**Background**
Packers of boxed and bagged goods need to move single items from one belt to another, or into cartons, in one vertical plane. Full three-axis robots do more than this job asks and cost too much. We want a hanging two-axis delta robot, a parallel-arm pick-and-place machine, that line builders fit above their belts.

**Goals**
- Stroke 1100 mm; payload 6 kg, gripper included.
- 200 mm of vertical travel anywhere in the stroke, with the tool face always level.
- 100 picks a minute with 1 kg, over 25 mm up, 300 mm across and 25 mm down.
- Repeatability 0.5 mm.
- The arms hold their place when power fails. After a runaway at full speed with 6 kg, no link may have struck another.
- Works cost of at most €9,000, without cabinet.

**Constraints**
- 100 robots a year.
- The customer's frame has eight M12 bolts in two rows 140 mm apart, at 60 and 115 mm either side of the middle, and two 10 mm dowels 175 mm apart in one row.
- Across the stroke, the tool's working band must end at most 1200 mm below the frame's underside. Depth along the belt at most 500 mm. Mass at most 50 kg.
- Tool face to ISO 9409-1-50-4-M6, with a G1/8 vacuum port.
- The tool face bears 240 N downward (6 kg at 3 g, plus its weight) and a 200 N push across the working plane.
- 230 V; 3 kW of motor power in all, from a separate cabinet.
- No electric cable may flex above the goods.
- Dry, dusty hall at up to 25 °C; cleaned by vacuum and damp cloth.
- The maker is a mid-sized machine builder with milling, turning, grinding, sheet metal, welding and assembly. Its suppliers cover castings, forgings, extrusions, mouldings, composites, printed parts, gears, electronics and coatings.

# The design

**Reach first, then torque**

Each shoulder drives an upper arm, and two forearms meet at a platform. I put the shoulders 200 mm apart, so that two 120 mm reducer flanges fit with room between them, and let the arms swing from 30° above level to 85° below. With 372 mm arms and 820 mm forearms, the platform's pivots reach every height from 634 to 860 mm below the shoulders across the whole stroke. That is 226 mm of travel. A 320 mm arm with the same forearm leaves only 155 mm, and a longer arm asks more torque.

For the cycle, 100 picks a minute gives 0.3 s each way. If lifting and gripping take a third of that, 300 mm in 0.2 s needs 4 × 0.3 / 0.2² = 30 m/s², about 3 g, and a peak of 3 m/s.

The 240 N load is worst at the end of the stroke. There the near forearm carries about 261 N, square to its arm: 261 × 0.372 = 97 Nm. The supply allows two 1.5 kW servos of 4.77 Nm at 3000 rpm. Through 25:1 at 95 % each gives 113 Nm rated, 221 Nm at the 16 A current limit, and 720°/s, which is 4.7 m/s at the elbow. A 10:1 reducer would peak at 88 Nm, too little. At 50:1 the tool would manage about 2.5 m/s at the end of the stroke, too slow.

The reducer is a two-stage planetary unit with flange output, rated for 160 Nm and 288 Nm peak. Its 3 arcmin of backlash is 0.32 mm at the elbow. A strain-wave unit would have less, but the cost aim decides against it. Its output bearings also carry the arm, so the shoulder needs no others.

**Keeping the platform level**

Two driven arms place the platform but leave it free to tilt. A wrist motor would need a flexing cable above the goods. Toothed belts along the links would need pulleys at every joint and would stretch. I use rods: an upper rod parallel to the arm holds a bell crank at a fixed angle on the elbow axis, and a lower rod hands that angle to the platform.

The pivots' directions matter. The upper ones lie 52 mm outward and 90 mm up, so the rod keeps a lever of 52 mm at the upper limit and 60 mm at the lower. A pivot of the same radius straight above the shoulder would leave 9 mm at the lower limit. The lower pivots, 52 mm out and 30 mm down, keep about 46 mm or more at the corners of the working band.

One chain of rods would do, but a second on the other side shares the load. The price is a double constraint. Each rod therefore has a right-hand and a left-hand end, so that turning it sets its length, and self-aligning eyes ease the rest.

**The push across the plane**

A forearm of two tubes on self-aligning rod ends would fold sideways like a parallelogram. So I set the tubes 100 mm apart and clamp two X-shaped braces to each pair. Half of the 200 N push, at 0.86 m from the elbow, makes 86 Nm. Two bearings 54 mm apart in the arm's fork take it as 1.6 kN each, against 3.25 kN static for a 6003. At the shoulder the same 100 N acts at up to 1.1 m: 110 Nm of tilt against the reducer's 235.

This moment also twists the arm, so its hollow body has zigzag ribs, and a core ties the fork's cheeks together. The arm's bearing pair is preloaded by a shim ring chosen at a dry fit. In each pair one outer ring is pressed home; the other slides in and is bonded, so no pressing force crosses the balls.

The tubes are bought carbon, 22 mm with 1.5 mm walls, 91 g each. Steel tubes of that size would weigh five times as much and add 1.5 kg to what must be accelerated.

**Stopping a runaway**

At full speed with 6 kg an axis holds about 200 J by my estimate. Rubber alone would need more travel than the links have. Each arm gets two opposite fingers that strike two buffers at once, 69 mm either side of the axis, so the blow is a couple and spares the reducer's bearings. A drive that still pushes adds 221 Nm × 0.175 = 39 J, which makes 239 J. A buffer is a polyurethane pad on a 20 x 25 mm block of honeycomb. At 19 MPa the block would crush at 9.5 kN and a pair would take about 215 J, 24 J too little. So I use honeycomb that crushes at 22 MPa, hence 11 kN. The couple is 11 kN × 138 mm = 1520 Nm. Over 10° that takes 265 J at best, and I reckon 249 J with the soft pad.

The harder stop loads elbows, reducers and rods harder in step. A lower rod gets an estimated 2.1 × 11 / 9.5 = 2.43 kN. As a 16 mm carbon tube with 2 mm walls it may buckle at 2.3 kN. With 3 mm walls it is 1.24 times as stiff, which makes 2.85 kN, for 36 g more. The upper rods are cut from the same tube. The pads alone take the drive leaning on them, at 221 / 0.138 = 1.6 kN each.

**Base, cooling and cables**

Both reducers sit on one 20 mm drive plate, their seats bored in one setting. Motors stand in line in front of it and arms swing behind. The 500 mm depth allows this, so I save right-angle gears. In steel the plate and the mounting block would add more than 10 kg and break the mass limit, so both are milled from 6061, and the gusset too. On the drive plate, mounting block and gusset are each placed by one round locator, and a slot or diamond pin clocks them.

The motors lose about 520 W at rated duty. A closed cover of some 0.55 m² would run more than 80 K above the hall. Two fans blow about 100 m³/h of filtered air through, for a rise of 15 K. Two heavy-duty connectors, one for power and one for encoders, stand on top. The robot's own cables all stay inside the cover. Through a socket, a hand box can release each brake by itself.

**Making it, a hundred a year**

At this number moulds and patterns don't pay, and a cast arm would still need its seats milled. Arms, cranks and platform are milled from 7075; sockets, shafts and sleeves are turned; covers are lasered and bent from 2 mm 5052. One upper arm serves left and right, which makes 200 alike. Forearms are cut tube, bonded sockets and bought rod ends rather than moulded carbon. The cost aim decides both.

Assembly starts with the drive plate, gusset and mounting block. Then come the rod anchors, drives, stop blocks, arms with their cranks, rods, platform, forearm tubes and braces, and last the covers. A service pin through rear cover and arm into the drive plate holds each arm level while its encoder is zeroed. Stop blocks change from the rear.

**Check against the brief**

- Stroke and travel: met, 1100 mm with 226 mm. Level tool face: met by the rods, once they are set.
- 6 kg at 3 g: the payload takes 97 of 221 Nm. Whether the rest accelerates linkage and rotor that fast is to be tested.
- 100 picks a minute: to be tested. At 120 I estimate 109 Nm RMS against 113 rated, so there is little beyond.
- Repeatability: to be tested. One arm's backlash counts up to a third more at the corners than at the elbow, 0.43 mm, and both arms' together up to 0.76 mm. Unless weight keeps the gears on one flank, the reducers must have less backlash.
- Power failure: met. The brakes hold 8 × 25 = 200 Nm, and 6 kg asks 24 Nm plus the linkage's weight; the 176 Nm left would hold 48 kg at an elbow, more than the whole robot.
- Runaway: with the drive still pushing, the buffers can take 249 J and get 239 J, and a lower rod can take 2.85 kN and gets 2.43 kN. With the other arm level a reducer gets an estimated 232 Nm of tilt against its 235, and more as that arm sinks. All three are to be tested, since only 10 J are left over if my 200 J is too low, and 3 Nm at the reducer. Not met with the other arm hanging low: there I estimate 8 to 17 kN on an elbow, beyond its bearings and the reducer, and a loose forearm could strike another link. This stays open: elbow bearings and reducers must be sized for those loads, or the stops given more travel and the links room for it. After such a hit the robot needs an inspection, and a dented honeycomb is scrap. Forearm and load could also fall or fly off, so the robot may run only inside an interlocked guard that encloses its reach and stops a flying forearm with 6 kg; the model doesn't have it, its strength must be worked out before release, and it costs the line builder room and money, to which the buyer hasn't agreed yet.
- Loads: 240 N met, at about 130 N a tube and as much on each elbow bearing, against 3.25 kN; 200 N across is met if the forearms share it evenly, as worked above. One forearm alone would put 3.2 kN on a bearing, and the 240 N on top would pass its 3.25 kN, so the shares at the ends of the stroke are to be tested, and the elbows need larger bearings if one takes nearly all. The platform is softer across the plane: about 0.9 mm under 30 N, an estimate.
- Working band: met, it ends 1043 mm below the frame. In the middle the linkage could sink to about 1370 mm, so the controller must be set to stop the tool face at 1200 mm there. Depth: met, 451 mm over the elbow nuts.
- Mass: met on estimate, 40 to 44 kg.
- Frame: the eight M12 match its rows. Its two dowels enter two round holes, whose distance must match closely, so one hole must become a slot. The connectors in front of the mounting face rise 63 mm above the frame's underside; whether it leaves them room is still to be asked of the buyer. Tool face and port: met, four M6 on a 50 mm circle and G1/8. Supply: met, two motors of 1.5 kW. Cables: met, none on the arms.
- Hall: cooling to be tested. The cover is filtered, not sealed, so it must not be hosed. Its 0.4 mm mesh lets fine dust in to the brake board, so it needs a finer filter, and the air flow a new sum.
- Cost: not costed, so the €9,000 isn't shown; parts and shop hours must be priced before release. The common arm, planetary reducers, cut tubes and bought rod ends serve it.

design.py (build123d, millimetres) builds the pieces and their assembly, and ends with product, the parts list, where each made piece names the folder of its shop programs. Its other words: bodies: what moves as one, the first standing still; joins: how the copies of a body hold; joints: a tree, each at 0 in the pose drawn; loops: pins that close a linkage; couples: gears, screws, belts and cables; cables: drawn only; order: each copy with the way it comes from, and how far; show: about six seconds of the product at work; stands: false if it is held, hung or bolted down; mounted: what a wall, door or bench holds; carries: the load of its use; yearly: how many are made in a year; spec: the ratings, loads, sizes and flows of such a product; drives: what moves each axis; tools: tool points with their payload. Part 1 of 3:

FILE: design.py
"""Two-axis planar delta robot, 1100 mm stroke, 6 kg."""

import math

from build123d import *


# Places are given as (x, v, w): x across, v up from the shoulder line, w from the working plane toward the motors.

# Linkage
shoulder_x = 100
arm_length = 372
forearm_length = 820
upper_pivot = (52, 90)  # outward and up, from shoulder and elbow
lower_pivot = (52, -30)  # outward and up, from elbow and platform pivot
platform_pivot_x = 25
arm_range = (-30, 85)  # downward from level
LEFT, RIGHT = SIDES = (-1, 1)
arm_pose = {LEFT: -0.1, RIGHT: -0.7}

# Threads and fits
pitch = {3: 0.5, 4: 0.7, 5: 0.8, 6: 1, 8: 1.25, 10: 1.5, 12: 1.75, 14: 2, 16: 2}
tap_drill = {3: 2.5, 4: 3.3, 5: 4.2, 6: 5, 8: 6.8, 12: 10.2}
clearance = {3: 3.2, 4: 4.5, 5: 5.5, 6: 6.6, 8: 9}
counterbore = {4: 8, 6: 11, 8: 15}
screw_head = {3: (5.5, 2.5), 4: (7, 3), 5: (8.5, 4), 6: (10, 5), 8: (13, 6)}  # ISO 4762: diameter, key
washer_size = {10: (10.5, 20, 2), 12: (13, 24, 2.5), 14: (15, 28, 2.5)}  # ISO 7089
earth_washer, lug_t = (5.3, 10, 0.6), 1  # DIN 6798 A
clinch_size = {4: (5.4, 7.9), 5: (6.4, 8.7)}  # hole, body
nut_flats = {4: 7, 10: 16, 12: 18, 14: 21, 16: 24, 20: 24}
lead_in = 0.5
bush_edge = 0.3
press_fit, bearing_fit = 0.04, 0.02
slip_fit = 0.02
bond_gap = 0.2
dowel_room = 0.6

# Diamond pin, DIN 6321 C
# A round dowel or pilot places a piece, and this pin only clocks it: its two lands lie across the line between them, so their distance may be off.
# Its shank is pressed in up to the shoulder, and its head is shut in a blind H7 hole.
diamond_d, diamond_height, diamond_shank, diamond_shank_length = 6, 7, 4, 6
diamond_land, diamond_flank, diamond_tip = 1, 35, (0.8, 3)
diamond_play, diamond_grip = 0.01, 0.01  # head g6, shank n6

# Elbow bearings: 6003-2RS C3, backed by DIN 472 circlips
# In each pair one outer ring is pressed home and locates. The other slides in until the inner rings meet their spacers,
# and is bonded there with dismountable retaining compound: nothing is forced across the balls
bearing_bore, bearing_d, bearing_width = 17, 35, 10
bearing_seat = bearing_d - bearing_fit  # N7: takes 4 to 9 of the 11 to 25 microns of clearance
sliding_seat, bearing_float = bearing_d + slip_fit, 0.3  # H7, and the room behind its ring
arm_sliding, crank_sliding = 1, -1  # the sliding seat is the arm's front one and the crank's rear one
groove_d, groove_width, circlip_t = 37, 1.6, 1.5
# The arm's pair holds the forearm across the working plane, and is preloaded back to back: a DIN 988 shim ring fills the room behind its sliding ring.
# The ring is chosen at a dry fit, 0.04 to 0.09 thicker than one that just takes up the shaft's end play
shim_bore = 25

# Rod ends, ISO 12240-4 series K
large_eye = dict(bore=16, ring=21, ball=28.5, head=39, width=15, neck=19.5, shank=22, collar=27, collar_length=8, flats=22, reach=64, thread_depth=28)
small_eye = dict(bore=12, ring=16, ball=22.2, head=31, width=12, neck=16, shank=17.5, collar=22, collar_length=6.5, flats=19, reach=50, thread_depth=22)
spring_washer_d, spring_washer_t = 24.4, 3.5  # DIN 7980
large_nut_h, small_nut_h = 14.8, 6

# Tube sockets; "start" is the shoulder's distance from the pivot
# Each rod has a right-hand and a left-hand (LH) end, so turning it by the tommy holes sets its length
large_socket = dict(thread=16, stud=47, d=28, length=53, tube=22, depth=37, cross_at=9.5, start=89, wall=1.5)
small_socket = dict(thread=12, stud=31, d=22, length=43, tube=16, depth=29, cross_at=7.5, start=63, wall=3)  # a lower rod buckles at 2.8 kN or more
socket_cone, socket_land, tommy_hole = 4, 0.5, 5
large_socket_turn = {LEFT: (7, 10), RIGHT: (-3, 7)}  # how far each socket's tommy hole stands turned about its rod
small_socket_turn = {LEFT: (0, 40, -27, 35), RIGHT: (0, 45, 25, -25)}

# Upper arm
arm_root_r, arm_tip_r = 39.5, 22.5
arm_width = 64
hub_r = 35  # behind the cover the edges run parallel
fork_gap, fork_depth, fork_corner, fork_flare = 36, 82, 11, (6, 2)  # deep enough for the crank's leg at the lower stop
fork_core_depth, fork_core_half = 52, 17  # the leg needs that depth only at the edges; between them a core ties the cheeks against twist
arm_wall, arm_skin, arm_rib, arm_corner = 5, 4, 4, 9
truss_from, truss_to, truss_ribs = 122, 286, 3  # zigzag ribs against twist
root_pocket, root_pocket_depth, neck_pocket = (38, 74, -24, 24), 37, (96, 120, -13, 13)
hub_pocket_d, hub_floor, hub_recess = 62, 14, 3
relief_r, relief_blend, relief_depth = 16.5, 8, 48  # the upper rod sinks into this rebate while the buffer gives
rebate_half, rebate_end, rebate_r = 23.5, 295, 12
hub_cut_along, hub_cut_r = 14, 11  # behind the tail the hub is cut away up to here, so that the rod's socket passes at the lower stop
finger_t, finger_length, finger_corner, tail_blend = 16, 85, 3, (54, 25)  # the two stop fingers; where the tail's blend begins, and its radius
bay_along, bay_depth, bay_r = (42, 92), 22, 6.5  # the buffers enter a bay on each side of the arm's own finger

# Mastering: a ground 8 mm service pin, pushed through rear cover and arm into the drive plate, holds the arm level while its encoder is zeroed
zero_along, zero_pin, zero_seat, zero_access, zero_lead = 85, 8, 20, 10, 0.6

# End stops
# Each arm has two fingers: one along it, and a tail behind its hub. Just beyond each limit they strike two buffers that lie opposite each other,
# so the blow is a couple and cancels at the reducer's bearings. A buffer is a polyurethane pad on a block of honeycomb that crushes at 11 kN,
# which holds the couple to 1520 Nm at any speed. The pads alone take the drive's full torque (1.6 kN each) and a hit at up to a quarter of full speed.
# At full speed with 6 kg an axis holds about 200 J, and a drive that still pushes adds 39 J; a pair takes 249 J in its 10 deg, before any link meets another.
# With the other arm level the platform is stopped at 29 g, with 4.3 kN and 232 Nm of tilt at the reducer and 4.1 kN on an elbow; a lower rod gets 2.43 kN at most.
# These loads rise as the other arm hangs lower, to 8 kN at 60 deg and 17 kN at 85, where the linkage is nearly stretched: after such a hit elbow and reducer are inspected.
# A stop block with a dented honeycomb is changed from the rear as a unit, and the axis is mastered again.
buffer_size, pad_t, crush_t = (20, 25), 6, 19  # along w and along the finger; thicknesses
buffer_along = 69
buffer_overrun, stop_stroke = 0.5, 10  # degrees
stop_foot_r, stop_foot_half, stop_foot_width, stop_foot_t = 75, 36, 26, 11  # an arc about the shoulder with a screw at each end
stop_foot_sink, stop_foot_play, stop_screw_sink = 5, 0.1, 6.5  # its pocket in the drive plate places it and takes the shear

# Bell crank: circles (outward, up, radius) that its outline runs round; a negative radius is hollow
crank_tip_r = 12.5
crank_outline = [(0, 0, arm_tip_r), (*lower_pivot, crank_tip_r), (45, 0, -10), (28, 37, 30), (*upper_pivot, crank_tip_r), (3.5, 58, -25)]
crank_width, crank_plate, crank_boss_d = 34, 8, 18
pin_head_d, pin_head_h = 20, 3
pin_thread, pin_thread_length, pin_lead = 10, 16.5, 0.2  # all M10 nuts are tightened to 20 Nm
pin_draw = 1.5  # a pin's shoulder lies this far inside what its nut clamps

# Forearm
tube_w = 50  # each tube from the working plane
brace_places = (269, 567)
clamp_pitch, clamp_width, clamp_height, clamp_gap = 104, 24, 17, 0.6
clamp_corner, clamp_chamfer, brace_web = 4.5, 3, 5
clamp_length, clamp_screw_pitch, clamp_screw_sink = 45, 30, 5
brace_waist, brace_corner = 11, 5

# Cross shafts of elbows and platform
shaft_thread = 14  # the dome nuts are tightened to 40 Nm: 14 kN, 170 MPa on the narrowest face of the stack
shaft_length, spacer_d = 154, 22
shaft_seat = bearing_bore - 0.01  # g6: the load stands still on the inner rings, so they slide on and are clamped
# The elbow's nine rings and spacers may together fall 0.9 short: both shoulders lie further inside the stack, and the thread runs 2.6 past the nut's face
shaft_draw, seat_draw, seat_lead = 2.5, 2, 0.8
seat_end = arm_width / 2 - seat_draw
outer_spacer_bore, outer_spacer_edge = large_eye["bore"] + 0.05, 0.1  # bears on the whole face of the eye's ring
spacer_collar_d, spacer_collar_t = bearing_d - 0.5, 3  # centres the middle spacer in the crank until the shaft is in
eye_inner_w = tube_w - large_eye["ring"] / 2
eye_outer_w = tube_w + large_eye["ring"] / 2
spacer_lengths = {"outer": eye_inner_w - arm_width / 2, "thin": (arm_width - crank_width) / 2 - bearing_width, "middle": crank_width - 2 * bearing_width}

# Platform, about the middle between its main pivots
platform_length, platform_middle = 183, 80
platform_top, platform_step, platform_bottom, platform_fillet = 15, -11, -44, 15
spot_d, ear_chamfer = 26, (12, 8)
platform_end_width, spot_w, ear_runout = 38, 18, 11
slot_width, slot_x, slot_corner = 20, 58, 6.5
platform_pocket, platform_pocket_r, platform_floor = (68, 44), 9, 16
sleeve_d, platform_pin_length = 16, 64
# The front sleeve is pressed home to its flange and places the rod end; the rear one slides in after it, so the nuts don't bend the ears
sleeve_flange_d, sleeve_flange_t = 20, 1.5
sleeve_w = spot_w + sleeve_flange_t
tool_circle, tool_recess_d, tool_recess_depth, tool_dowel = 50, 31.5, 6, 6  # ISO 9409-1-50-4-M6
tool_thread_depth, tool_dowel_depth = 10, 8
port_d, port_pitch, port_drill = 9.728, 0.907, 8.8  # G1/8 vacuum port

# Reducer, from its output face toward the motor
output_d, output_circle, output_dowel = 63, 50, 6
reducer_pilot, reducer_circle, reducer_flange_d, reducer_body_d = 90, 109, 120, 94
reducer_seat, reducer_flange_t, reducer_body_end, reducer_length = 30, 10, 86, 134
ring_gear_d, mesh_gap = 72, 0.3
output_ratio, input_ratio = 5, 5
output_stage, input_stage = (43, 61), (70, 82)
output_bearing, output_bearings_at = (60, 78, 10), (14, 26)  # a preloaded angular-contact pair, back to back
input_bearing = (25, 47, 12)
hub_screw_at = (14, 114)

# Servo motor, from its flange
motor_square, motor_pilot, motor_circle, motor_shaft, motor_shaft_length = 100, 95, 115, 19, 40
motor_flange_t, motor_frame_length, motor_length = 10, 154, 183
motor_bearings = [((20, 47, 14), 2), ((15, 35, 11), 111)]
motor_sockets = {"power": (69, 23), "brake": (123, 12), "encoder": (168, 17)}  # place, thread
socket_height, plug_axis = 10, 19
plug_reach = {"power": 55, "brake": 32, "encoder": 42}
motor_torque, motor_rpm, gear_efficiency = 4.77, 3000, 0.95
motor_amps, amps_limit = 8.2, 16  # rated, and the limit set in the cabinet's drives

# Motor cover
cover_width, cover_top, cover_bottom = 396, 113, -95
sheet_t, bend_r = 2, 2
cover_edge = 0.3  # all three covers' cut edges are brushed to this radius in the flat, before bending and powder; drawn square
cover_front_w, cover_lip = 360, 20
cover_play, cover_hole = 1.5, 6.6  # play in width and in height; the cover hangs on the drive plate's top edge
side_screws_v = (88, 13, -62)
top_screw_x, bottom_screw_x = 173, 100
cover_thread_depth, notch_r, slot_r = 13, 2, 5
cover_slot, cover_slot_end = 120, 340  # open to the rear: the cover slides off under the wired connector plate

# Cooling: a fan in each side wall blows filtered air on its motor; it leaves past the reducers through two filters in the floor.
# 100 m3/h carry off the 520 W of rated duty with a rise of 15 K, and the pressure inside keeps dust out of the seams
fan_square, fan_t, fan_throat, fan_hub, fan_stud_pitch, fan_stud = 120, 25, 116, 46, 105, 4
filter_t, filter_window = 4, 52
fan_w, outlet_x, outlet_w = 245, 100, 135
vent_size, vent_pitch, vent_count = (100, 6), 9, 11

# Drive plate
plate_t, plate_corner, plate_lead = 20, 5, 1.5
output_w = arm_width / 2 - hub_recess
plate_front_w = output_w + reducer_seat
plate_rear_w = plate_front_w - plate_t
motor_w = output_w + reducer_length
plate_half = (cover_width - cover_play) / 2 - sheet_t
plate_top, plate_bottom = cover_top - sheet_t, cover_bottom + sheet_t + cover_play
floor_land, floor_land_half = 1.2, 12  # seats for the screws in the cover's floor, which springs over them so far from its corners
reducer_screw_sink = 8
spigot_d, spigot_length = 16, plate_t - 2  # a rod anchor slides into its H7 hole and turns by hand until it finds its dowel; its nut, at 50 Nm, holds it
anchor_d, anchor_thread, anchor_thread_length = 30, 12, 20
anchor_neck, anchor_notch, anchor_flat = 1.5, (7, 25), 1  # the notch lets the arm's edge pass while the upper buffer gives
anchor_dowel_r, anchor_key, key_lead = 14, (6.05, 4.2), 1  # a slot in the foot, with a flared mouth, clocks the anchor on a dowel
plate_pockets, plate_pocket_depth = [(s * 128, s * 174, -85, -63) for s in SIDES], 14
earth_at = (-22, -72)
standoff_thread_depth = 8

# Mounting block and gusset
mount_width, mount_t, mount_corner = 277, 24, 5
mount_v = cover_top + 1.5  # the cover slides on beneath it
mount_rear_w, mount_depth = -60, 170
mount_bolts = [(x, w) for x in (-115, -60, 60, 115) for w in (-45, 95)]  # M12 to the frame
frame_dowel, frame_dowels = 10, [(s * 87.5, 95) for s in SIDES]  # H7 for the frame's dowels, so that a refitted robot keeps its points
mount_pockets = [(-48, 48, 61, 81), *[(s * x0, s * x1, w0, w1) for s in SIDES for x0, x1, w0, w1 in ((24, 103, -30, 32), (72, 103, 61, 81))]]
mount_pocket_depth, pocket_r = 16, 7
mount_screws_x, mount_dowel_x, mount_dowel, mount_sink = (-120, -60, 0, 60, 120), 90, 8, 9
mount_slot_length, mount_slot_depth = 11, 16  # the right dowel stands in a slot, H7 wide, along the line to the left one
land_half, land_slope, land_r = 132, 6, 12
gusset_t, gusset_bottom_v, gusset_corner = 24, -85, 8  # it stands in the middle, between the arms' tails
gusset_top_screws_w, gusset_screws_v, gusset_rear_screws_v = (12, -38), (70, 0, -70), (25, -70)
gusset_dowels_v, gusset_dowel, gusset_dowel_depth = (35, -35), 6, 10
gusset_window, gusset_window_at, gusset_window_r = (50, 150), (-15, 7), 12
frame_thread_depth, mount_dowel_depth = 17, 15
rear_cover_inset, rear_flange, rear_corner = 2, 18, 5
rear_tab_half, rear_tab_v, rear_tab_screw_x = 130, 135, 87.5  # the rear cover's top is screwed to the mounting block's rear edge

# Connectors, size 10B
connector_x = 37.5
connector_plate_width, connector_plate_t, connector_screw_x = 150, 2.5, 70
gasket_t, gasket_width, gasket_gap = 1.5, 14, 1  # closed-cell EPDM, squeezed by a third
connector_plate_v = cover_top + gasket_gap
# The glands end 113 in front of the mounting face: room for an 18 mm cable to turn at five diameters' radius
connector_w, connector_plate_front, connector_screw_w, connector_cutout = 290, 65, 55, (35, 62)
tongue_width, tongue_length, tongue_r, tongue_play, tongue_screw_x = 90, 25, 7, 0.5, 25  # holds the plate under the mounting block
housing_foot, housing_foot_t, housing_height, housing_screws = (44, 93), 6, 28, (32, 83)
housing_seal_t, housing_step = 3.5, 0.5
housing_size, hood_size, hood_top, hood_band = (43, 73), (40.5, 73), 85, 15
hood_entry_h, hood_entry_d = 62, 44
hood_entry_y, gland_thread = hood_size[1] / 2 + 2, 32
lever_half, lever_t, lever_bar = 25.5, 2, (29, 39.5)
lever_pivot, hood_pin = (20, 19.5), (13, 37)  # along and up
release_d, release_height, release_thread, release_key = 14, 28, 12, (4, 1)
terminal_v = cover_top - 10

# The encoders' cell lies under a screw cap behind the right connector, and is changed from outside
cell_x, cell_w = connector_x, 150
cell_d, cell_length = 14.3, 50.3  # IEC AA
holder_thread, holder_flange, holder_length, holder_floor, holder_neck = 20, (25, 2), 44, 6, (18, 10)

# Brake and battery board
board_size, board_t, board_v, board_holes, standoff_h = (100, 64), 1.6, 72, (90, 54), 12
board_plugs = {"controller": (-12, 23), "release": (12, 23), "left brake": (-30, -24), "right brake": (30, -24), "left cell": (-11, -24), "right cell": (11, -24), "holder": (0, 2)}
board_w = plate_front_w + standoff_h
clip_v, clip_w, clip_bore, clip_axis = 34, 140, 10, 8  # harness clips on the motor adapters

UP = (Align.CENTER, Align.CENTER, Align.MIN)
DOWN = (Align.CENTER, Align.CENTER, Align.MAX)


def polar(radius, angle):
    return Vector(radius, 0).rotate(Axis.Z, angle)


def circle_of(diameter, count, start=0):
    return [tuple(polar(diameter / 2, start + 360 * k / count))[:2] for k in range(count)]


def arm_half(along):
    """Half the upper arm's depth at that distance from the shoulder."""
    taper = math.asin((arm_root_r - arm_tip_r) / arm_length)
    return arm_root_r / math.cos(taper) - along * math.tan(taper)


def buffer_seat(way):
    """The middle of a buffer's back on its stop block, whose x runs out from the shoulder, and the way to the finger."""
    turn = -way * stop_spread
    return Vector(buffer_along, way * (finger_t / 2 + pad_t + crush_t)).rotate(Axis.Z, turn), Vector(0, -way).rotate(Axis.Z, turn)


def seat_ends(middle, out):
    return [middle + out.rotate(Axis.Z, turn) * buffer_size[1] / 2 for turn in (-90, 90)]


stop_spread = 90 - (arm_range[1] - arm_range[0]) / 2 - buffer_overrun  # from a stop block's middle to a finger that touches it
stop_angle = buffer_overrun - arm_range[0] + stop_spread
stop_places = [Pos(s * shoulder_x, 0) * Rot(0, 0, s * stop_angle + turn) for s in SIDES for turn in (90 - 90 * s, 90 + 90 * s)]  # each side's upper and lower block
stop_holes = [tuple(polar(stop_foot_r, s * stop_foot_half))[:2] for s in SIDES]
stop_screws = [tuple((place * Pos(*hole)).position)[:2] for place in stop_places for hole in stop_holes]
finger_rear_w = arm_width / 2 - buffer_size[0]
stop_base_w = plate_rear_w + stop_foot_sink
stop_foot_w = stop_base_w - stop_foot_t
top_lift = buffer_overrun + stop_stroke - arm_range[0]
relief_at = Vector(*upper_pivot).rotate(Axis.Z, -top_lift)
output_dowel_at, *output_screws = circle_of(output_circle, 8)
reducer_screws = circle_of(reducer_circle, 8, 22.5)
motor_screws = circle_of(motor_circle, 4, 45)
tool_screws = circle_of(tool_circle, 4, 45)
plate_middle_w = plate_rear_w + plate_t / 2
mount_screws = [(x, plate_middle_w) for x in mount_screws_x] + [(0, w) for w in gusset_top_screws_w]
mount_dowels = [(s * mount_dowel_x, plate_middle_w) for s in SIDES]
gusset_screws = [(0, v) for v in gusset_screws_v]
gusset_dowel_at, gusset_pin_at = ((0, v) for v in gusset_dowels_v)
rear_tab_screws = [(s * rear_tab_screw_x, mount_v + mount_t / 2) for s in SIDES]
rear_screws = [(0, v) for v in gusset_rear_screws_v] + rear_tab_screws
anchors = [(s * (shoulder_x + upper_pivot[0]), upper_pivot[1]) for s in SIDES]
anchor_dowels = [tuple(Vector(*a) + polar(anchor_dowel_r, s * top_lift - 90))[:2] for s, a in zip(SIDES, anchors)]
zero_holes = [(s * (shoulder_x + zero_along), 0) for s in SIDES]
fan_studs = [(s * fan_stud_pitch / 2, t * fan_stud_pitch / 2) for s in SIDES for t in SIDES]
standoffs = [(s * board_holes[0] / 2, board_v + t * board_holes[1] / 2) for s in SIDES for t in SIDES]
connector_screws = [(s * connector_screw_x, t * connector_screw_w) for s in SIDES for t in SIDES]
mount_front_w = mount_rear_w + mount_depth
tongue_screws = [(s * tongue_screw_x, mount_front_w - tongue_length / 2) for s in SIDES]
tongue_recess_depth = connector_plate_v + connector_plate_t - mount_v
housing_holes = [(s * housing_screws[0] / 2, t * housing_screws[1] / 2) for s in SIDES for t in SIDES]
clamp_places = [(s * clamp_pitch / 2, t * tube_w) for s in SIDES for t in SIDES]
outer_pivot = (platform_pivot_x + lower_pivot[0], lower_pivot[1])
# The cover's screws in the drive plate's edges: x, v and the way out
cover_screws = [
    *[(s * plate_half, v, (s, 0, 0)) for s in SIDES for v in side_screws_v],
    *[(s * bottom_screw_x, plate_bottom - floor_land, (0, -1, 0)) for s in SIDES],
    *[(s * top_screw_x, plate_top, (0, 1, 0)) for s in SIDES],
]
cover_gap = {0: cover_play / 2, -1: cover_play - floor_land, 1: 0}  # that the side, floor and top screws close


# Sketches and features that several pieces share
def half_section(points):
    """The half section (radius, z) of a round piece."""
    with BuildSketch(Plane.XZ) as section:
        Polygon(*points, align=None)
    return section.sketch


def outline_round(circles):
    """Straight tangents and arcs, anticlockwise round the circles (x, y, radius)."""
    runs = []
    for (x0, y0, r0), (x1, y1, r1) in zip(circles, circles[1:] + circles[:1]):
        a, b = Vector(x0, y0), Vector(x1, y1)
        way = (b - a).normalized().rotate(Axis.Z, math.degrees(math.asin((r0 - r1) / (b - a).length)))
        out = Vector(way.Y, -way.X)
        runs.append((a + out * r0, b + out * r1, way))
    with BuildSketch() as sketch:
        with BuildLine():
            for (start, end, way), (following, _, _) in zip(runs, runs[1:] + runs[:1]):
                Line(start, end)
                TangentArc(end, following, tangent=way)
        make_face()
    return sketch.sketch


def rounded_polygon(corners):
    """Corners (x, y) or (x, y, radius), anticlockwise."""
    with BuildSketch() as sketch:
        Polygon(*[c[:2] for c in corners], align=None)
        for x, y, radius in (c for c in corners if len(c) > 2):
            fillet(sketch.vertices().sort_by_distance((x, y, 0))[0], radius)
    return sketch.sketch


def rounded_box(x0, x1, y0, y1, radius):
    with BuildSketch() as sketch:
        with Locations(((x0 + x1) / 2, (y0 + y1) / 2)):
            RectangleRounded(abs(x1 - x0), abs(y1 - y0), radius)
    return sketch.sketch


def chamfered_rectangle(width, height, corner):
    with BuildSketch() as sketch:
        Rectangle(width, height)
        chamfer(sketch.vertices(), corner)
    return sketch.sketch


def bent_section(line, radius=bend_r, t=sheet_t):
    """The section of a sheet whose outside follows the line, turning left at each corner."""
    points = [Vector(*p) for p in line]
    inward = [(b - a).normalized().rotate(Axis.Z, 90) * t for a, b in zip(points, points[1:])]
    inner = [points[0] + inward[0], *(p + a + b for p, a, b in zip(points[1:], inward, inward[1:])), points[-1] + inward[-1]]
    run = lambda row, r: [(p.X, p.Y, r) if 0 < k < len(row) - 1 else (p.X, p.Y) for k, p in enumerate(row)]
    return rounded_polygon(run(points, radius + t) + run(inner, radius)[::-1])


def bore(diameter, depth):
    Cylinder(diameter / 2, depth, align=DOWN, mode=Mode.SUBTRACT)


def drill_depth(size, depth):
    return depth + 3 * pitch[size]


def tapped_hole(size, depth):
    bore(size, depth)
    bore(tap_drill[size], drill_depth(size, depth))


def mouth(diameter):
    """The lead-in of a bore."""
    Cone(diameter / 2, diameter / 2 + lead_in, lead_in, align=DOWN, mode=Mode.SUBTRACT)


def facing(origin, out):
    return Plane(origin, z_dir=out).location


def clip_depth(way, sliding):
    """From a face to the wall of the groove that its circlip bears on."""
    return bearing_width + circlip_t + bearing_float * (way == sliding)


def bearing_seats(x, width, sliding):
    """A through bore with a circlip groove behind the bearing at each end; the sliding end is a little wider."""
    with Locations((x, 0, width / 2)):
        bore(bearing_seat, width)
    for way in SIDES:
        with Locations(facing((x, 0, way * width / 2), (0, 0, way))):
            if way == sliding:
                bore(sliding_seat, bearing_width + 1)
            mouth(sliding_seat if way == sliding else bearing_seat)
            with Locations((0, 0, groove_width - clip_depth(way, sliding))):
                bore(groove_d, groove_width)


# Base
def mount_outline():
    return chamfered_rectangle(mount_width, mount_depth, mount_corner).moved(Pos(0, -mount_rear_w - mount_depth / 2))


def tongue_recess():
    half = tongue_width / 2 + tongue_play
    return rounded_box(-half, half, tongue_length + tongue_play - mount_front_w, -mount_front_w - tongue_r - 1, tongue_r)


def mount_hollows():
    return [rounded_box(x0, x1, -w0, -w1, pocket_r) for x0, x1, w0, w1 in mount_pockets]


def mount_slot():
    with BuildSketch() as slot:
        with Locations((mount_dowel_x, -plate_middle_w)):
            SlotOverall(mount_slot_length, mount_dowel)
    return slot.sketch


def make_mounting_block():
    with BuildPart() as block:
        extrude(mount_outline(), mount_t)
        with Locations(*[(x, -w, mount_t) for x, w in mount_bolts]):
            bore(12, mount_t)
        with Locations(*[(x, -w, mount_t) for x, w in mount_screws]):
            bore(clearance[8], mount_t)
            bore(counterbore[8], mount_sink)
        with Locations((-mount_dowel_x, -plate_middle_w, mount_t)):
            bore(mount_dowel, mount_t)
        extrude(mount_slot(), mount_slot_depth, mode=Mode.SUBTRACT)
        with Locations(*[(x, -w, mount_t) for x, w in frame_dowels]):
            bore(frame_dowel, mount_t)
        for hollow in mount_hollows():
            extrude(hollow, mount_pocket_depth, mode=Mode.SUBTRACT)
        extrude(tongue_recess(), tongue_recess_depth, mode=Mode.SUBTRACT)
        with Locations(*[facing((x, -w, tongue_recess_depth), (0, 0, -1)) for x, w in tongue_screws]):
            tapped_hole(5, cover_thread_depth)
        with Locations(*[facing((x, -mount_rear_w, v - mount_v), (0, 1, 0)) for x, v in rear_tab_screws]):
            tapped_hole(5, cover_thread_depth)
    return block.part


def plate_outline():
    start, end, seat = bottom_screw_x - floor_land_half, bottom_screw_x + floor_land_half, plate_bottom - floor_land
    half = [(start - land_slope, plate_bottom, land_r), (start, seat), (end, seat), (end + land_slope, plate_bottom, land_r),
            (plate_half, plate_bottom, plate_corner), (plate_half, plate_top, plate_corner), (land_half + land_slope, plate_top, land_r), (land_half, mount_v)]
    return rounded_polygon(half + [(-x, *rest) for x, *rest in half[::-1]])


def stop_foot(play=0):
    with BuildSketch() as foot:
        SlotArc(Edge.make_circle(stop_foot_r, start_angle=-stop_foot_half, end_angle=stop_foot_half), stop_foot_width + play)
    return foot.sketch


def stop_pockets():
    return [stop_foot(stop_foot_play).moved(place) for place in stop_places]


def make_drive_plate():
    with BuildPart() as plate:
        extrude(plate_outline(), plate_t)
        chamfer(plate.edges().group_by(Axis.Z)[-1], plate_lead)  # leads the cover on
        for pocket in plate_pockets:
            extrude(rounded_box(*pocket, pocket_r).moved(Pos(0, 0, plate_t)), -plate_pocket_depth, mode=Mode.SUBTRACT)
        for side, anchor in zip(SIDES, anchors):
            for (x, v), d in (((side * shoulder_x, 0), reducer_pilot), (anchor, spigot_d)):
                with Locations((x, v, plate_t)):
                    bore(d, plate_t)
                with Locations((x, v, plate_t), facing((x, v, 0), (0, 0, -1))):
                    mouth(d)
            with Locations(*[facing((side * shoulder_x + x, v, 0), (0, 0, -1)) for x, v in reducer_screws]):
                bore(clearance[6], plate_t)
                bore(counterbore[6], reducer_screw_sink)
        with Locations(*[(x, v, plate_t) for x, v in gusset_screws]):
            bore(clearance[8], plate_t)
        with Locations(*[(x, v, plate_t) for x, v in [gusset_dowel_at, *anchor_dowels]]):
            bore(gusset_dowel, plate_t)
        with Locations((*gusset_pin_at, plate_t)):
            bore(diamond_shank, plate_t)
        for pocket in stop_pockets():
            extrude(pocket, stop_foot_sink, dir=(0, 0, 1), mode=Mode.SUBTRACT)
        with Locations(*[(x, v, plate_t) for x, v in stop_screws]):
            bore(6, plate_t)
        with Locations(*[facing((x, v, 0), (0, 0, -1)) for x, v in zero_holes]):
            bore(zero_pin, plate_t)
            mouth(zero_pin)
        with Locations(*[(x, v, plate_t) for x, v in standoffs]):
            tapped_hole(3, standoff_thread_depth)
        with Locations((*earth_at, plate_t)):
            tapped_hole(5, cover_thread_depth)
        with Locations(*[facing((x, v, plate_t / 2), out) for x, v, out in cover_screws]):
            tapped_hole(5, cover_thread_depth)
        with Locations(*[facing((x, mount_v, plate_t / 2), (0, 1, 0)) for x in mount_screws_x]):
            tapped_hole(8, frame_thread_depth)
        with Locations(*[facing((x, mount_v, plate_t / 2), (0, 1, 0)) for x, _ in mount_dowels]):
            bore(mount_dowel, mount_dowel_depth + dowel_room)
    return plate.part


def gusset_outline():
    return rounded_polygon([(mount_rear_w, gusset_bottom_v, gusset_corner), (plate_rear_w, gusset_bottom_v), (plate_rear_w, mount_v), (mount_rear_w, mount_v)])


def gusset_opening():
    with BuildSketch() as window:
        with Locations(gusset_window_at):
            RectangleRounded(*gusset_window, gusset_window_r)
    return window.sketch


# The gusset's tapped holes: w, v, the way out, size, depth
gusset_holes = [
    *[(w, mount_v, (0, 1, 0), 8, frame_thread_depth) for w in gusset_top_screws_w],
    *[(plate_rear_w, v, (1, 0, 0), 8, frame_thread_depth) for v in gusset_screws_v],
    *[(mount_rear_w, v, (-1, 0, 0), 5, cover_thread_depth) for v in gusset_rear_screws_v],
]
gusset_dowel_holes = [(gusset_dowel_at[1], gusset_dowel, gusset_dowel_depth), (gusset_pin_at[1], diamond_d, diamond_height)]  # v, size, depth


def make_gusset():
    with BuildPart() as gusset:
        extrude(gusset_outline(), gusset_t)
        extrude(gusset_opening(), gusset_t, mode=Mode.SUBTRACT)
        for w, v, out, size, depth in gusset_holes:
            with Locations(facing((w, v, gusset_t / 2), out)):
                tapped_hole(size, depth)
        for v, size, depth in gusset_dowel_holes:
            with Locations(facing((plate_rear_w, v, gusset_t / 2), (1, 0, 0))):
                bore(size, depth + dowel_room)
    return gusset.part


anchor_shoulder = plate_rear_w - small_eye["ring"] / 2
pin_d = small_eye["bore"] - slip_fit
pin_seat = small_eye["ring"] - pin_draw


def stud_end(size, z, way):
    """The chamfered tip of a thread at z, from the axis outward; way is +1 at the upper end."""
    tip = 0.7 * pitch[size]
    return [(0, z), (size / 2 - tip, z), (size / 2, z - way * tip)]


def pin_end(face):
    """From the tip to the face that a small rod end bears on: thread and seat."""
    step = face - pin_seat
    return [*stud_end(pin_thread, step - pin_thread_length, -1), (pin_thread / 2, step), (pin_d / 2 - lead_in, step), (pin_d / 2, step + lead_in), (pin_d / 2, face)]


def anchor_profile():
    spigot, step = (spigot_d - slip_fit) / 2, anchor_shoulder + spigot_length
    return [*pin_end(0), (crank_boss_d / 2, 0), (crank_boss_d / 2, anchor_neck), (anchor_d / 2 - lead_in, anchor_neck), (anchor_d / 2, anchor_neck + lead_in),
            (anchor_d / 2, anchor_shoulder), (spigot, anchor_shoulder), (spigot, step - 1), (spigot - lead_in, step), (anchor_thread / 2, step),
            *stud_end(anchor_thread, step + anchor_thread_length, 1)[::-1]]


def anchor_relief():
    """The notch, seen from the arm."""
    return Plane.XZ * rounded_box(-anchor_d, anchor_d, *anchor_notch, slot_corner)


def key_flank(overrun=0):
    """One flank of the clocking slot, (x, z) from the notch to the foot."""
    half = anchor_key[0] / 2
    return [(half, anchor_notch[1] - overrun), (half, anchor_shoulder - key_lead), (half + key_lead + overrun, anchor_shoulder + overrun)]


def make_rod_anchor():
    with BuildPart() as anchor:
        revolve(half_section(anchor_profile()), Axis.Z)
        extrude(anchor_relief().moved(Pos(0, anchor_flat, 0)), anchor_d, dir=(0, -1, 0), mode=Mode.SUBTRACT)
        with BuildSketch(Plane.XZ.offset(anchor_d / 2)):
            Polygon(*key_flank(), *[(-x, z) for x, z in key_flank()[::-1]], align=None)
        extrude(amount=-anchor_key[1], mode=Mode.SUBTRACT)
    return anchor.part


# End stops
def stop_wedge():
    return rounded_polygon([(end.X, end.Y) for way in SIDES for end in seat_ends(*buffer_seat(way))])


def make_stop_block():
    """A wedge with a buffer's seat on each flank: the arm's finger strikes one at one limit, and its tail the other at the other limit."""
    with BuildPart() as block:
        extrude(stop_foot().moved(Pos(0, 0, stop_foot_w)), stop_foot_t, dir=(0, 0, 1))
        chamfer(block.edges().group_by(Axis.Z)[-1], lead_in)
        extrude(stop_wedge().moved(Pos(0, 0, finger_rear_w)), stop_foot_w - finger_rear_w, dir=(0, 0, 1))
        with Locations(*[facing((x, y, stop_foot_w), (0, 0, -1)) for x, y in stop_holes]):
            bore(clearance[6], stop_foot_t)
            bore(counterbore[6], stop_screw_sink)
    return block.part


def make_crush_block():
    with BuildPart() as block:
        Box(*buffer_size, crush_t, align=UP)
    return block.part


def make_buffer():
    with BuildPart() as buffer:
        Box(*buffer_size, pad_t, align=UP)
    return buffer.part


# Covers
cover_depth = cover_front_w - plate_rear_w
tray_top = cover_top - 1
front_half = cover_width / 2 - sheet_t
lip_half = front_half - bend_r - 0.5
lip_v = cover_bottom + sheet_t
notch_half, notch_depth = land_half + land_slope + 2, plate_t + 1
rear_half, rear_top, rear_bottom = cover_width / 2 - rear_cover_inset, cover_top - rear_cover_inset, cover_bottom + rear_cover_inset


# The grilles' places on the tray's outside, with z pointing inward and x along the slots
fan_grilles = [Plane((s * cover_width / 2, 0, fan_w - plate_rear_w), x_dir=(0, 0, 1), z_dir=(-s, 0, 0)) for s in SIDES]
outlet_grilles = [Plane((s * outlet_x, cover_bottom, outlet_w - plate_rear_w), x_dir=(0, 0, 1), z_dir=(0, 1, 0)) for s in SIDES]


def grille():
    """Slots, and holes for the flush studs of filter and fan."""
    with BuildSketch() as cuts:
        with GridLocations(0, vent_pitch, 1, vent_count):
            SlotOverall(*vent_size)
        with Locations(*fan_studs):
            Circle(fan_stud / 2)
    return cuts.sketch


def make_cover_tray():
    half = cover_width / 2
    with BuildPart() as tray:
        extrude(bent_section([(-half, tray_top), (-half, cover_bottom), (half, cover_bottom), (half, tray_top)]), cover_depth)
        fillet(tray.edges().filter_by(Axis.X).group_by(Axis.Z)[-1].group_by(Axis.Y)[-1], bend_r)
        with Locations(*[facing((x, v, plate_t / 2), -Vector(out)) for x, v, out in cover_screws if out[1] <= 0]):
            bore(cover_hole, 2 * sheet_t)
        for place in fan_grilles + outlet_grilles:
            extrude(place * grille(), sheet_t, mode=Mode.SUBTRACT)
    return tray.part


def cover_top_cuts():
    """Notch, slot and holes of the cover's top; y runs from its rear edge to the front."""
    half = [(notch_half, -1), (notch_half, notch_depth, notch_r), (cover_slot / 2, notch_depth, slot_r), (cover_slot / 2, cover_slot_end - plate_rear_w, slot_r)]
    slot = rounded_polygon(half + [(-x, *rest) for x, *rest in half[::-1]])
    with BuildSketch() as cuts:
        add(slot)
        with Locations(*[(s * top_screw_x, plate_t / 2) for s in SIDES]):
            Circle(cover_hole / 2)
        with Locations((0, connector_w - plate_rear_w)), Locations(*connector_screws):
            Circle(clinch_size[5][0] / 2)
    return cuts.sketch


def make_cover_front():
    section = bent_section([(cover_depth - cover_lip, lip_v), (cover_depth, lip_v), (cover_depth, cover_top), (0, cover_top)])
    with BuildPart() as front:
        extrude(Plane.ZY * section, front_half, both=True)
        with Locations(*[(s * (front_half + lip_half) / 2, lip_v, cover_depth) for s in SIDES]):
            Box(front_half - lip_half, bend_r + sheet_t, cover_lip, align=(Align.CENTER, Align.MIN, Align.MAX), mode=Mode.SUBTRACT)
        extrude(Plane((0, cover_top, 0), x_dir=(1, 0, 0), z_dir=(0, -1, 0)) * cover_top_cuts(), sheet_t, mode=Mode.SUBTRACT)
    return front.part


def rear_outline(bottom):
    half = [(rear_half, bottom), (rear_half, rear_top, rear_corner), (rear_tab_half, rear_top, rear_corner), (rear_tab_half, rear_tab_v, rear_corner)]
    return rounded_polygon(half + [(-x, *rest) for x, *rest in half[::-1]])


def make_rear_cover():  # guards the hubs
    section = bent_section([(-sheet_t, rear_tab_v), (-sheet_t, rear_bottom), (rear_flange - sheet_t, rear_bottom)])
    with BuildPart() as cover:
        extrude(Plane.ZY * section, rear_half, both=True)
        extrude(rear_outline(rear_bottom), rear_flange, both=True, mode=Mode.INTERSECT)
        with Locations(*rear_screws):
            bore(clearance[5], sheet_t)
        with Locations(*zero_holes):
            bore(zero_access, sheet_t)
    return cover.part


def connector_plate_outline():
    rear, side = connector_w - mount_front_w, connector_plate_width / 2
    half = [(side, -connector_plate_front, notch_r), (side, rear - tongue_play, notch_r), (tongue_width / 2, rear - tongue_play, tongue_play), (tongue_width / 2, rear + tongue_length, tongue_r)]
    outline = rounded_polygon(half + [(-x, *rest) for x, *rest in half[::-1]])
    with BuildSketch() as sketch:
        add(outline)
        Circle(release_thread / 2 + 0.15, mode=Mode.SUBTRACT)
        with Locations((cell_x, connector_w - cell_w)):
            Circle(holder_thread / 2 + 0.15, mode=Mode.SUBTRACT)
        with Locations(*connector_screws):
            Circle(cover_hole / 2, mode=Mode.SUBTRACT)
        with Locations(*[(x, connector_w - w) for x, w in tongue_screws]):
            Circle(clearance[5] / 2, mode=Mode.SUBTRACT)
        with GridLocations(2 * connector_x, 0, 2, 1):
            RectangleRounded(*connector_cutout, 3, mode=Mode.SUBTRACT)
            with Locations(*housing_holes):
                Circle(clinch_size[4][0] / 2, mode=Mode.SUBTRACT)
    return sketch.sketch


def make_connector_plate():
    with BuildPart() as plate:
        extrude(connector_plate_outline(), connector_plate_t)
    return plate.part


def gasket_outline():
    """Lies round the cover's slot."""
    rear, side = connector_w - mount_front_w - tongue_play, connector_plate_width / 2
    half = [(side, -connector_plate_front, notch_r), (side, rear, notch_r), (side - gasket_width, rear, notch_r), (side - gasket_width, gasket_width - connector_plate_front, slot_r)]
    outline = rounded_polygon(half + [(-x, *rest) for x, *rest in half[::-1]])
    with BuildSketch() as sketch:
        add(outline)
        with Locations(*connector_screws):
            Circle(clearance[5] / 2, mode=Mode.SUBTRACT)
    return sketch.sketch


def make_connector_gasket():  # self-adhesive
    with BuildPart() as gasket:
        extrude(gasket_outline(), gasket_t)
    return gasket.part


def make_brake_board():
    with BuildPart() as board:
        with BuildSketch():
            Rectangle(*board_size)
            with GridLocations(*board_holes, 2, 2):
                Circle(clearance[3] / 2, mode=Mode.SUBTRACT)
        extrude(amount=board_t)
    return board.part


# Upper arm and crank
def arm_outline():
    knee = (arm_length * (arm_root_r - hub_r) / (arm_root_r - arm_tip_r), 0, hub_r)
    start, blend = tail_blend
    tail = [(0, 0, hub_r), (-start, finger_t / 2 + blend, -blend), (finger_corner - finger_length, finger_t / 2 - finger_corner, finger_corner)]
    return outline_round([knee, (arm_length, 0, arm_tip_r), knee, *tail, *[(x, -y, r) for x, y, r in tail[::-1]]])


def arm_bay(edge):
    return rounded_box(*bay_along, edge * finger_t / 2, edge * (arm_root_r + bay_r), bay_r)


def hub_cut():
    return rounded_box(-finger_length - hub_cut_r, hub_cut_along, -hub_r - hub_cut_r - 1, hub_r + hub_cut_r + 1, hub_cut_r)


def arm_relief(edge):
    """Room for the upper rod and its eye; both edges have it, since one arm serves left and right."""
    blend = (relief_at.X + relief_r + relief_blend / 2, rebate_half - relief_blend, -relief_blend)
    circles = [(relief_at.X, relief_at.Y, relief_r), blend, (rebate_end, rebate_half + rebate_r, rebate_r)]
    return outline_round([(x, edge * y, r) for x, y, r in circles][::edge])


def arm_pockets():
    """The pocket in the neck, and the triangles between the ribs, which meet in the walls."""
    shares = [0, *(n / truss_ribs for n in range(truss_ribs + 1)), 1]
    nodes = [(truss_from + share * (truss_to - truss_from), (-1) ** k * (rebate_half - arm_wall + arm_rib / 2)) for k, share in enumerate(shares)]
    pockets = [rounded_box(*neck_pocket, arm_corner)]
    for k in range(truss_ribs + 1):
        with BuildSketch() as pocket:
            Polygon(*nodes[k:k + 3][::(-1) ** k], align=None)
            offset(amount=-arm_rib / 2, kind=Kind.INTERSECTION)
            fillet(pocket.vertices(), arm_corner)
        pockets.append(pocket.sketch)
    return pockets


def fork_outline(depth):
    """The fork's gap, seen from the arm's edge; its mouth flares for the crank."""
    run, rise = fork_flare
    start, wide = arm_length + arm_tip_r - run / 2, fork_gap / 2 + rise
    half = [(start + 2 * run + fork_corner, wide, fork_corner), (start + run, wide), (start, fork_gap / 2), (arm_length - depth, fork_gap / 2, fork_corner)]
    return rounded_polygon(half + [(x, -y, *rest) for x, y, *rest in half[::-1]])

def make_upper_arm():
    face = arm_width / 2
    with BuildPart() as arm:
        extrude(arm_outline(), face, both=True)
        for pocket in arm_pockets():
            extrude(pocket.moved(Pos(0, 0, -face)), arm_width - arm_skin, mode=Mode.SUBTRACT)
        with Locations(facing((0, 0, -face), (0, 0, -1))):
            bore(hub_pocket_d, arm_width - hub_recess - hub_floor)
        extrude(hub_cut().moved(Pos(0, 0, -face)), face + finger_rear_w, mode=Mode.SUBTRACT)
        extrude(rounded_box(*root_pocket, arm_corner).moved(Pos(0, 0, -face)), root_pocket_depth, mode=Mode.SUBTRACT)
        for edge in SIDES:
            extrude(arm_relief(edge).moved(Pos(0, 0, -face)), relief_depth, mode=Mode.SUBTRACT)
            extrude(arm_bay(edge).moved(Pos(0, 0, face)), -bay_depth, mode=Mode.SUBTRACT)
        with Locations(facing((zero_along, 0, -face), (0, 0, -1))):
            bore(zero_pin, arm_width)
            bore(zero_access, arm_width - zero_seat)
            with Locations((0, 0, zero_seat - arm_width)):
                Cone(zero_pin / 2, zero_access / 2, zero_lead, align=DOWN, mode=Mode.SUBTRACT)
        with Locations((0, 0, face)):
            bore(output_d, hub_recess)
            mouth(output_d)
            with Locations(*output_screws):
                bore(clearance[6], hub_recess + hub_floor)
            with Locations(output_dowel_at):
                bore(diamond_shank, hub_recess + hub_floor)
        bearing_seats(arm_length, arm_width, arm_sliding)
        extrude(Plane.XZ * fork_outline(fork_core_depth), arm_root_r, both=True, mode=Mode.SUBTRACT)
        for edge in SIDES:
            extrude(Plane.XZ.offset(-edge * fork_core_half) * fork_outline(fork_depth), arm_root_r, dir=(0, edge, 0), mode=Mode.SUBTRACT)
    return arm.part


def crank_profile(side):
    return outline_round([(side * x, y, r) for x, y, r in crank_outline][::side])


def make_crank(side):
    face = crank_width / 2
    with BuildPart() as crank:
        extrude(crank_profile(side).moved(Pos(0, 0, face - crank_plate)), crank_plate)
        with Locations((0, 0, face - crank_plate)):
            Cylinder(arm_tip_r, crank_width - crank_plate, align=DOWN)
        with Locations(*[(side * x, y, face) for x, y in (upper_pivot, lower_pivot)]):
            Cylinder(crank_boss_d / 2, face - small_eye["ring"] / 2, align=DOWN)
            bore(small_eye["bore"], face)
            mouth(small_eye["bore"])
        bearing_seats(0, crank_width, crank_sliding)
    return crank.part


def make_left_crank():
    return make_crank(LEFT)


def make_right_crank():
    return make_crank(RIGHT)


def crank_pin_profile():
    face, seat = (small_eye["ring"] - crank_width) / 2, (small_eye["bore"] + press_fit) / 2
    return [*pin_end(face), (seat, face + pin_lead), (seat, 0), (pin_head_d / 2, 0), (pin_head_d / 2, pin_head_h - lead_in), (pin_head_d / 2 - lead_in, pin_head_h), (0, pin_head_h)]


def make_crank_pin():
    with BuildPart() as pin:
        revolve(half_section(crank_pin_profile()), Axis.Z)
    return pin.part


# Shafts, spacers and rods
def shaft_profile():
    eye, seat, step = (large_eye["bore"] - slip_fit) / 2, shaft_seat / 2, eye_outer_w - shaft_draw
    end = [*stud_end(shaft_thread, shaft_length / 2, 1), (shaft_thread / 2, step), (eye - lead_in, step), (eye, step - lead_in)]
    return [*[(r, -z) for r, z in end], (eye, -seat_end), (seat, seat_lead - seat_end), (seat, arm_width / 2),
            (spacer_d / 2, arm_width / 2), (spacer_d / 2, eye_inner_w), (eye, eye_inner_w), *end[::-1]]


def make_cross_shaft():
    with BuildPart() as shaft:
        revolve(half_section(shaft_profile()), Axis.Z)
    return shaft.part


spacer_bore = bearing_bore + 0.1
sleeve_length = sleeve_w - small_eye["ring"] / 2


def plain_bush(outside, length):
    """The outside of a bush, (radius, z) from its foot to its top."""
    radius = outside / 2
    return [(radius - bush_edge, 0), (radius, bush_edge), (radius, length - bush_edge), (radius - bush_edge, length)]


def middle_spacer_profile():
    length, radius, collar = spacer_lengths["middle"], spacer_d / 2, spacer_collar_d / 2
    step = (length - spacer_collar_t) / 2
    half = [(radius - bush_edge, 0), (radius, bush_edge), (radius, step), (collar - bush_edge, step), (collar, step + bush_edge)]
    return half + [(r, length - z) for r, z in half[::-1]]


def pin_sleeve_profile():
    seat, flange = (sleeve_d + press_fit) / 2, sleeve_flange_d / 2
    return [(flange - bush_edge, 0), (flange, bush_edge), (flange, sleeve_flange_t), (seat, sleeve_flange_t), *plain_bush(2 * seat, sleeve_length)[2:]]


def make_bush(inside, outside, edge=bush_edge):
    radius, length = inside / 2, outside[-1][1]
    with BuildPart() as bush:
        revolve(half_section([*outside, (radius + edge, length), (radius, length - edge), (radius, edge), (radius + edge, 0)]), Axis.Z)
    return bush.part


outer_spacer_profile, thin_spacer_profile = (plain_bush(spacer_d, spacer_lengths[name]) for name in ("outer", "thin"))
sliding_sleeve_profile = plain_bush(sleeve_d - slip_fit, sleeve_length)


def make_outer_spacer():
    return make_bush(outer_spacer_bore, outer_spacer_profile, outer_spacer_edge)


def make_thin_spacer():
    return make_bush(spacer_bore, thin_spacer_profile)


def make_middle_spacer():
    return make_bush(spacer_bore, middle_spacer_profile())


def make_pin_sleeve():
    return make_bush(small_eye["bore"], pin_sleeve_profile())


def make_sliding_sleeve():
    return make_bush(small_eye["bore"], sliding_sleeve_profile)


def platform_pin_profile():
    step = sleeve_w - pin_draw
    end = [*stud_end(pin_thread, platform_pin_length / 2, 1), (pin_thread / 2, step), (pin_d / 2 - lead_in, step), (pin_d / 2, step - lead_in)]
    return [*[(r, -z) for r, z in end], *end[::-1]]


def make_platform_pin():
    with BuildPart() as pin:
        revolve(half_section(platform_pin_profile()), Axis.Z)
    return pin.part


def socket_profile(size):
    radius, lip = size["d"] / 2, (size["tube"] + bond_gap) / 2 + socket_land
    return [*stud_end(size["thread"], -size["stud"], -1), (size["thread"] / 2, 0), (radius - 1, 0), (radius, 1), (radius, size["length"] - socket_cone), (lip, size["length"]), (0, size["length"])]


def make_socket(size):
    with BuildPart() as socket:
        revolve(half_section(socket_profile(size)), Axis.Z)
        with Locations((0, 0, size["length"])):
            bore(size["tube"] + bond_gap, size["depth"])
        with Locations(facing((size["d"] / 2, 0, size["cross_at"]), (1, 0, 0))):
            bore(tommy_hole, size["d"])
    return socket.part


def make_large_socket():
    return make_socket(large_socket)


def make_small_socket():
    return make_socket(small_socket)


def make_large_socket_lh():
    return make_socket(large_socket)


def make_small_socket_lh():
    return make_socket(small_socket)


def tube_start(size):
    return size["start"] + size["length"] - size["depth"]


def make_tube(size, rod_length):
    with BuildPart() as tube:
        with BuildSketch():
            Circle(size["tube"] / 2)
            Circle(size["tube"] / 2 - size["wall"], mode=Mode.SUBTRACT)
        extrude(amount=rod_length - 2 * tube_start(size))
    return tube.part


# Forearm clamps: z = 0 is the plane of the tubes' axes
clamp_screws = [(x, y + s * clamp_screw_pitch / 2) for x, y in clamp_places for s in SIDES]
brace_inner = (clamp_pitch - clamp_width) / 2
brace_slope = 2 * tube_w / clamp_pitch


def brace_outline():
    outer, end = brace_inner + clamp_width, tube_w + clamp_length / 2
    quarter = [(outer, end - clamp_corner), (outer - clamp_corner, end), (brace_inner + clamp_corner, end), (brace_inner, end - clamp_corner), (brace_inner, brace_waist + brace_slope * brace_inner, brace_corner)]
    half = [*quarter, (0, brace_waist, brace_corner), *[(-x, *rest) for x, *rest in quarter[::-1]]]
    return rounded_polygon(half + [(-x, -y, *rest) for x, y, *rest in half])


def brace_windows():
    base = brace_slope * brace_inner - brace_waist
    return [rounded_polygon([(s * brace_waist / brace_slope, 0, brace_corner), (s * brace_inner, -s * base, brace_corner), (s * brace_inner, s * base, brace_corner)]) for s in SIDES]


def cap_outline():
    return chamfered_rectangle(clamp_width, clamp_length, clamp_corner)


def make_forearm_brace():
    with BuildPart() as brace:
        extrude(brace_outline().moved(Pos(0, 0, -clamp_height)), brace_web)
        chamfer(brace.edges().group_by(Axis.Z)[0], clamp_chamfer)
        for window in brace_windows():
            extrude(window.moved(Pos(0, 0, -clamp_height)), brace_web, mode=Mode.SUBTRACT)
        for x, y in clamp_places:
            extrude(cap_outline().moved(Pos(x, y, brace_web - clamp_height)), clamp_height - brace_web - clamp_gap / 2)
        with GridLocations(0, 2 * tube_w, 1, 2):
            Cylinder(large_socket["tube"] / 2, 2 * clamp_pitch, rotation=(0, 90, 0), mode=Mode.SUBTRACT)
        with Locations(*clamp_screws):
            bore(4, clamp_height)
    return brace.part


def make_clamp_cap():
    with BuildPart() as cap:
        extrude(cap_outline().moved(Pos(0, 0, clamp_gap / 2)), clamp_height - clamp_gap / 2)
        chamfer(cap.edges().group_by(Axis.Z)[-1], clamp_chamfer)
        Cylinder(large_socket["tube"] / 2, clamp_pitch, rotation=(0, 90, 0), mode=Mode.SUBTRACT)
        with Locations(*[(0, s * clamp_screw_pitch / 2, clamp_height) for s in SIDES]):
            bore(clearance[4], clamp_height)
            bore(counterbore[4], clamp_screw_sink)
    return cap.part


# Platform: z up, y across the working plane
def platform_plan():
    half = [(platform_middle / 2, -arm_width / 2), (platform_length / 2, -platform_end_width / 2), (platform_length / 2, platform_end_width / 2), (platform_middle / 2, arm_width / 2)]
    return rounded_polygon(half + [(-x, -y) for x, y in half])


def platform_shoulder(side):
    """What is cut away beside the raised middle, and over the ear's corner."""
    (run, drop), end, high = ear_chamfer, platform_length / 2, platform_top + platform_fillet + 1
    corners = [(platform_middle / 2, high, platform_fillet), (platform_middle / 2, platform_step, platform_fillet), (end - run, platform_step),
               (end + 2 * run, platform_step - 3 * drop, ear_runout), (end + 2 * run, high, platform_fillet)]
    return rounded_polygon([(side * x, *rest) for x, *rest in corners][::side])


def platform_slot(side):
    return rounded_box(side * slot_x, side * (platform_length / 2 + slot_corner + 1), -slot_width / 2, slot_width / 2, slot_corner)


def platform_hollow():
    with BuildSketch() as pocket:
        RectangleRounded(*platform_pocket, platform_pocket_r)
    return pocket.sketch


def spot_face(side):
    """The seat of an outer pivot's flanged sleeve, open to the underside."""
    with BuildSketch() as spot:
        SlotCenterPoint((side * outer_pivot[0], outer_pivot[1] - spot_d / 2), (side * outer_pivot[0], outer_pivot[1]), spot_d)
    return spot.sketch


def make_platform():
    with BuildPart() as platform:
        extrude(platform_plan().moved(Pos(0, 0, platform_bottom)), platform_top - platform_bottom)
        extrude(platform_hollow().moved(Pos(0, 0, platform_bottom + platform_floor)), platform_top - platform_bottom, mode=Mode.SUBTRACT)
        for side in SIDES:
            extrude(Plane.XZ * platform_shoulder(side), arm_width, both=True, mode=Mode.SUBTRACT)
            extrude(platform_slot(side), -platform_bottom, both=True, mode=Mode.SUBTRACT)
            for way in SIDES:
                extrude(Plane.XZ.offset(-way * spot_w) * spot_face(side), arm_width, dir=(0, way, 0), mode=Mode.SUBTRACT)
                with Locations(facing((side * platform_pivot_x, way * arm_width / 2, 0), (0, way, 0))):
                    bore(bearing_bore, arm_width / 2)
                    mouth(bearing_bore)
                with Locations(facing((side * outer_pivot[0], way * spot_w, outer_pivot[1]), (0, way, 0))):
                    bore(sleeve_d, spot_w)
                    mouth(sleeve_d)
        with Locations(facing((0, 0, platform_bottom), (0, 0, -1))):
            bore(tool_recess_d, tool_recess_depth)
            mouth(tool_recess_d)
            bore(port_d, platform_floor)
        with Locations(*[facing((x, y, platform_bottom), (0, 0, -1)) for x, y in tool_screws]):
            tapped_hole(6, tool_thread_depth)
        with Locations(facing((tool_circle / 2, 0, platform_bottom), (0, 0, -1))):
            bore(tool_dowel, tool_dowel_depth)
    return platform.part


# Standard parts
def make_screw(size, length):
    head, key = screw_head[size]
    tip = min(0.12 * size, 0.6)
    with BuildPart() as screw:
        revolve(half_section([(0, -length), (size / 2 - tip, -length), (size / 2, tip - length), (size / 2, 0), (head / 2, 0), (head / 2, 0.9 * size), (head / 2 - 0.08 * size, size), (0, size)]), Axis.Z)
        with BuildSketch(Plane.XY.offset(size)):
            RegularPolygon(key / 2, 6, major_radius=False)
        extrude(amount=-0.55 * size, mode=Mode.SUBTRACT)
    return screw.part


def make_nut(size, height, collar=0, dome=0):
    """A hexagon nut, with a locking collar or a dome of that height on top."""
    flat = nut_flats[size] / 2
    corner = flat / math.cos(math.pi / 6)
    bevel = 0.8 * (corner - flat)
    with BuildPart() as nut:
        with BuildSketch():
            RegularPolygon(flat, 6, major_radius=False)
        extrude(amount=height)
        revolve(half_section([(0, 0), (flat - 0.05, 0), (corner + 0.05, bevel), (corner + 0.05, height - bevel), (flat - 0.05, height), (0, height)]), Axis.Z, mode=Mode.INTERSECT)
        if collar or dome:
            with Locations((0, 0, height)):
                Cylinder(0.95 * flat, collar or dome, align=UP)
            fillet(nut.edges().group_by(Axis.Z)[-1], 0.94 * flat if dome else 1)
        Cylinder(size / 2, 1.2 * size if dome else height + collar, align=UP, mode=Mode.SUBTRACT)
    return nut.part


def make_ring(inside, outside, length):
    with BuildPart() as ring:
        Cylinder(outside / 2, length, align=UP)
        Cylinder(inside / 2, length, align=UP, mode=Mode.SUBTRACT)
    return ring.part


def make_spring_washer():
    with BuildPart() as washer:
        add(make_ring(large_eye["bore"] + 0.2, spring_washer_d, spring_washer_t))
        Box(spring_washer_d, 1.6, spring_washer_t, align=(Align.MAX, Align.CENTER, Align.MIN), mode=Mode.SUBTRACT)
    return washer.part


def make_dowel(diameter, length):
    with BuildPart() as dowel:
        Cylinder(diameter / 2, length, align=UP)
        chamfer(dowel.edges().filter_by(GeomType.CIRCLE), 0.6)
    return dowel.part


def make_diamond_pin():
    """Its shoulder stands on z = 0, and its lands face along y."""
    head, shank, land = (diamond_d - diamond_play) / 2, (diamond_shank + diamond_grip) / 2, diamond_land / 2
    slope = math.tan(math.radians(diamond_flank))
    waist = land + slope * math.sqrt(head**2 - land**2)
    with BuildPart() as pin:
        revolve(half_section([(0, -diamond_shank_length), (shank - lead_in, -diamond_shank_length), (shank, lead_in - diamond_shank_length), (shank, 0), (head, 0),
                              (head, diamond_height - diamond_tip[1]), (head - diamond_tip[0], diamond_height), (0, diamond_height)]), Axis.Z)
        with BuildSketch():
            Circle(diamond_d)
            Polygon((waist, 0), (0, waist / slope), (-waist, 0), (0, -waist / slope), align=None, mode=Mode.SUBTRACT)
        extrude(amount=diamond_height, mode=Mode.SUBTRACT)
    return pin.part


def make_inner_ring(inside, outside, width):
    return make_ring(inside, inside + 0.32 * (outside - inside), width)


def make_outer_ring(inside, outside, width):
    return make_ring(inside + 0.32 * (outside - inside) + 0.1, outside, width)


def make_circlip():
    with BuildPart() as clip:
        with BuildSketch():
            Circle(groove_d / 2)
            Circle(groove_d / 2 - 3.4, mode=Mode.SUBTRACT)
            Polygon((0, 0), polar(groove_d, -20), polar(groove_d, 20), align=None, mode=Mode.SUBTRACT)
            with Locations(*[polar(groove_d / 2 - 3, s * 24) for s in SIDES]):
                Circle(2.6)
                Circle(1.25, mode=Mode.SUBTRACT)
        extrude(amount=circlip_t)
    return clip.part


def make_o_ring(inside, cord):
    with BuildPart() as ring:
        Torus((inside + cord) / 2, cord / 2)
    return ring.part


def make_clinch_nut(size):
    shank, body = (d / 2 for d in clinch_size[size])
    with BuildPart() as nut:
        revolve(half_section([(size / 2, -0.9), (shank, -0.9), (shank, 0), (body, 0), (body, 2), (size / 2, 2)]), Axis.Z)
    return nut.part


def make_stud(length):
    with BuildPart() as stud:
        Cylinder(fan_stud / 2, length, align=UP)
        chamfer(stud.edges().group_by(Axis.Z)[-1], 0.12 * fan_stud)
    return stud.part


def fan_frame():
    with BuildSketch() as frame:
        RectangleRounded(fan_square, fan_square, 6)
        with Locations(*fan_studs):
            Circle(clearance[4] / 2, mode=Mode.SUBTRACT)
    return frame.sketch


def make_air_filter():
    with BuildPart() as frame:
        extrude(fan_frame(), filter_t)
        with BuildSketch():
            with GridLocations(filter_window + 2, filter_window + 2, 2, 2):
                RectangleRounded(filter_window, filter_window, 20)
        extrude(amount=filter_t, mode=Mode.SUBTRACT)
    return frame.part
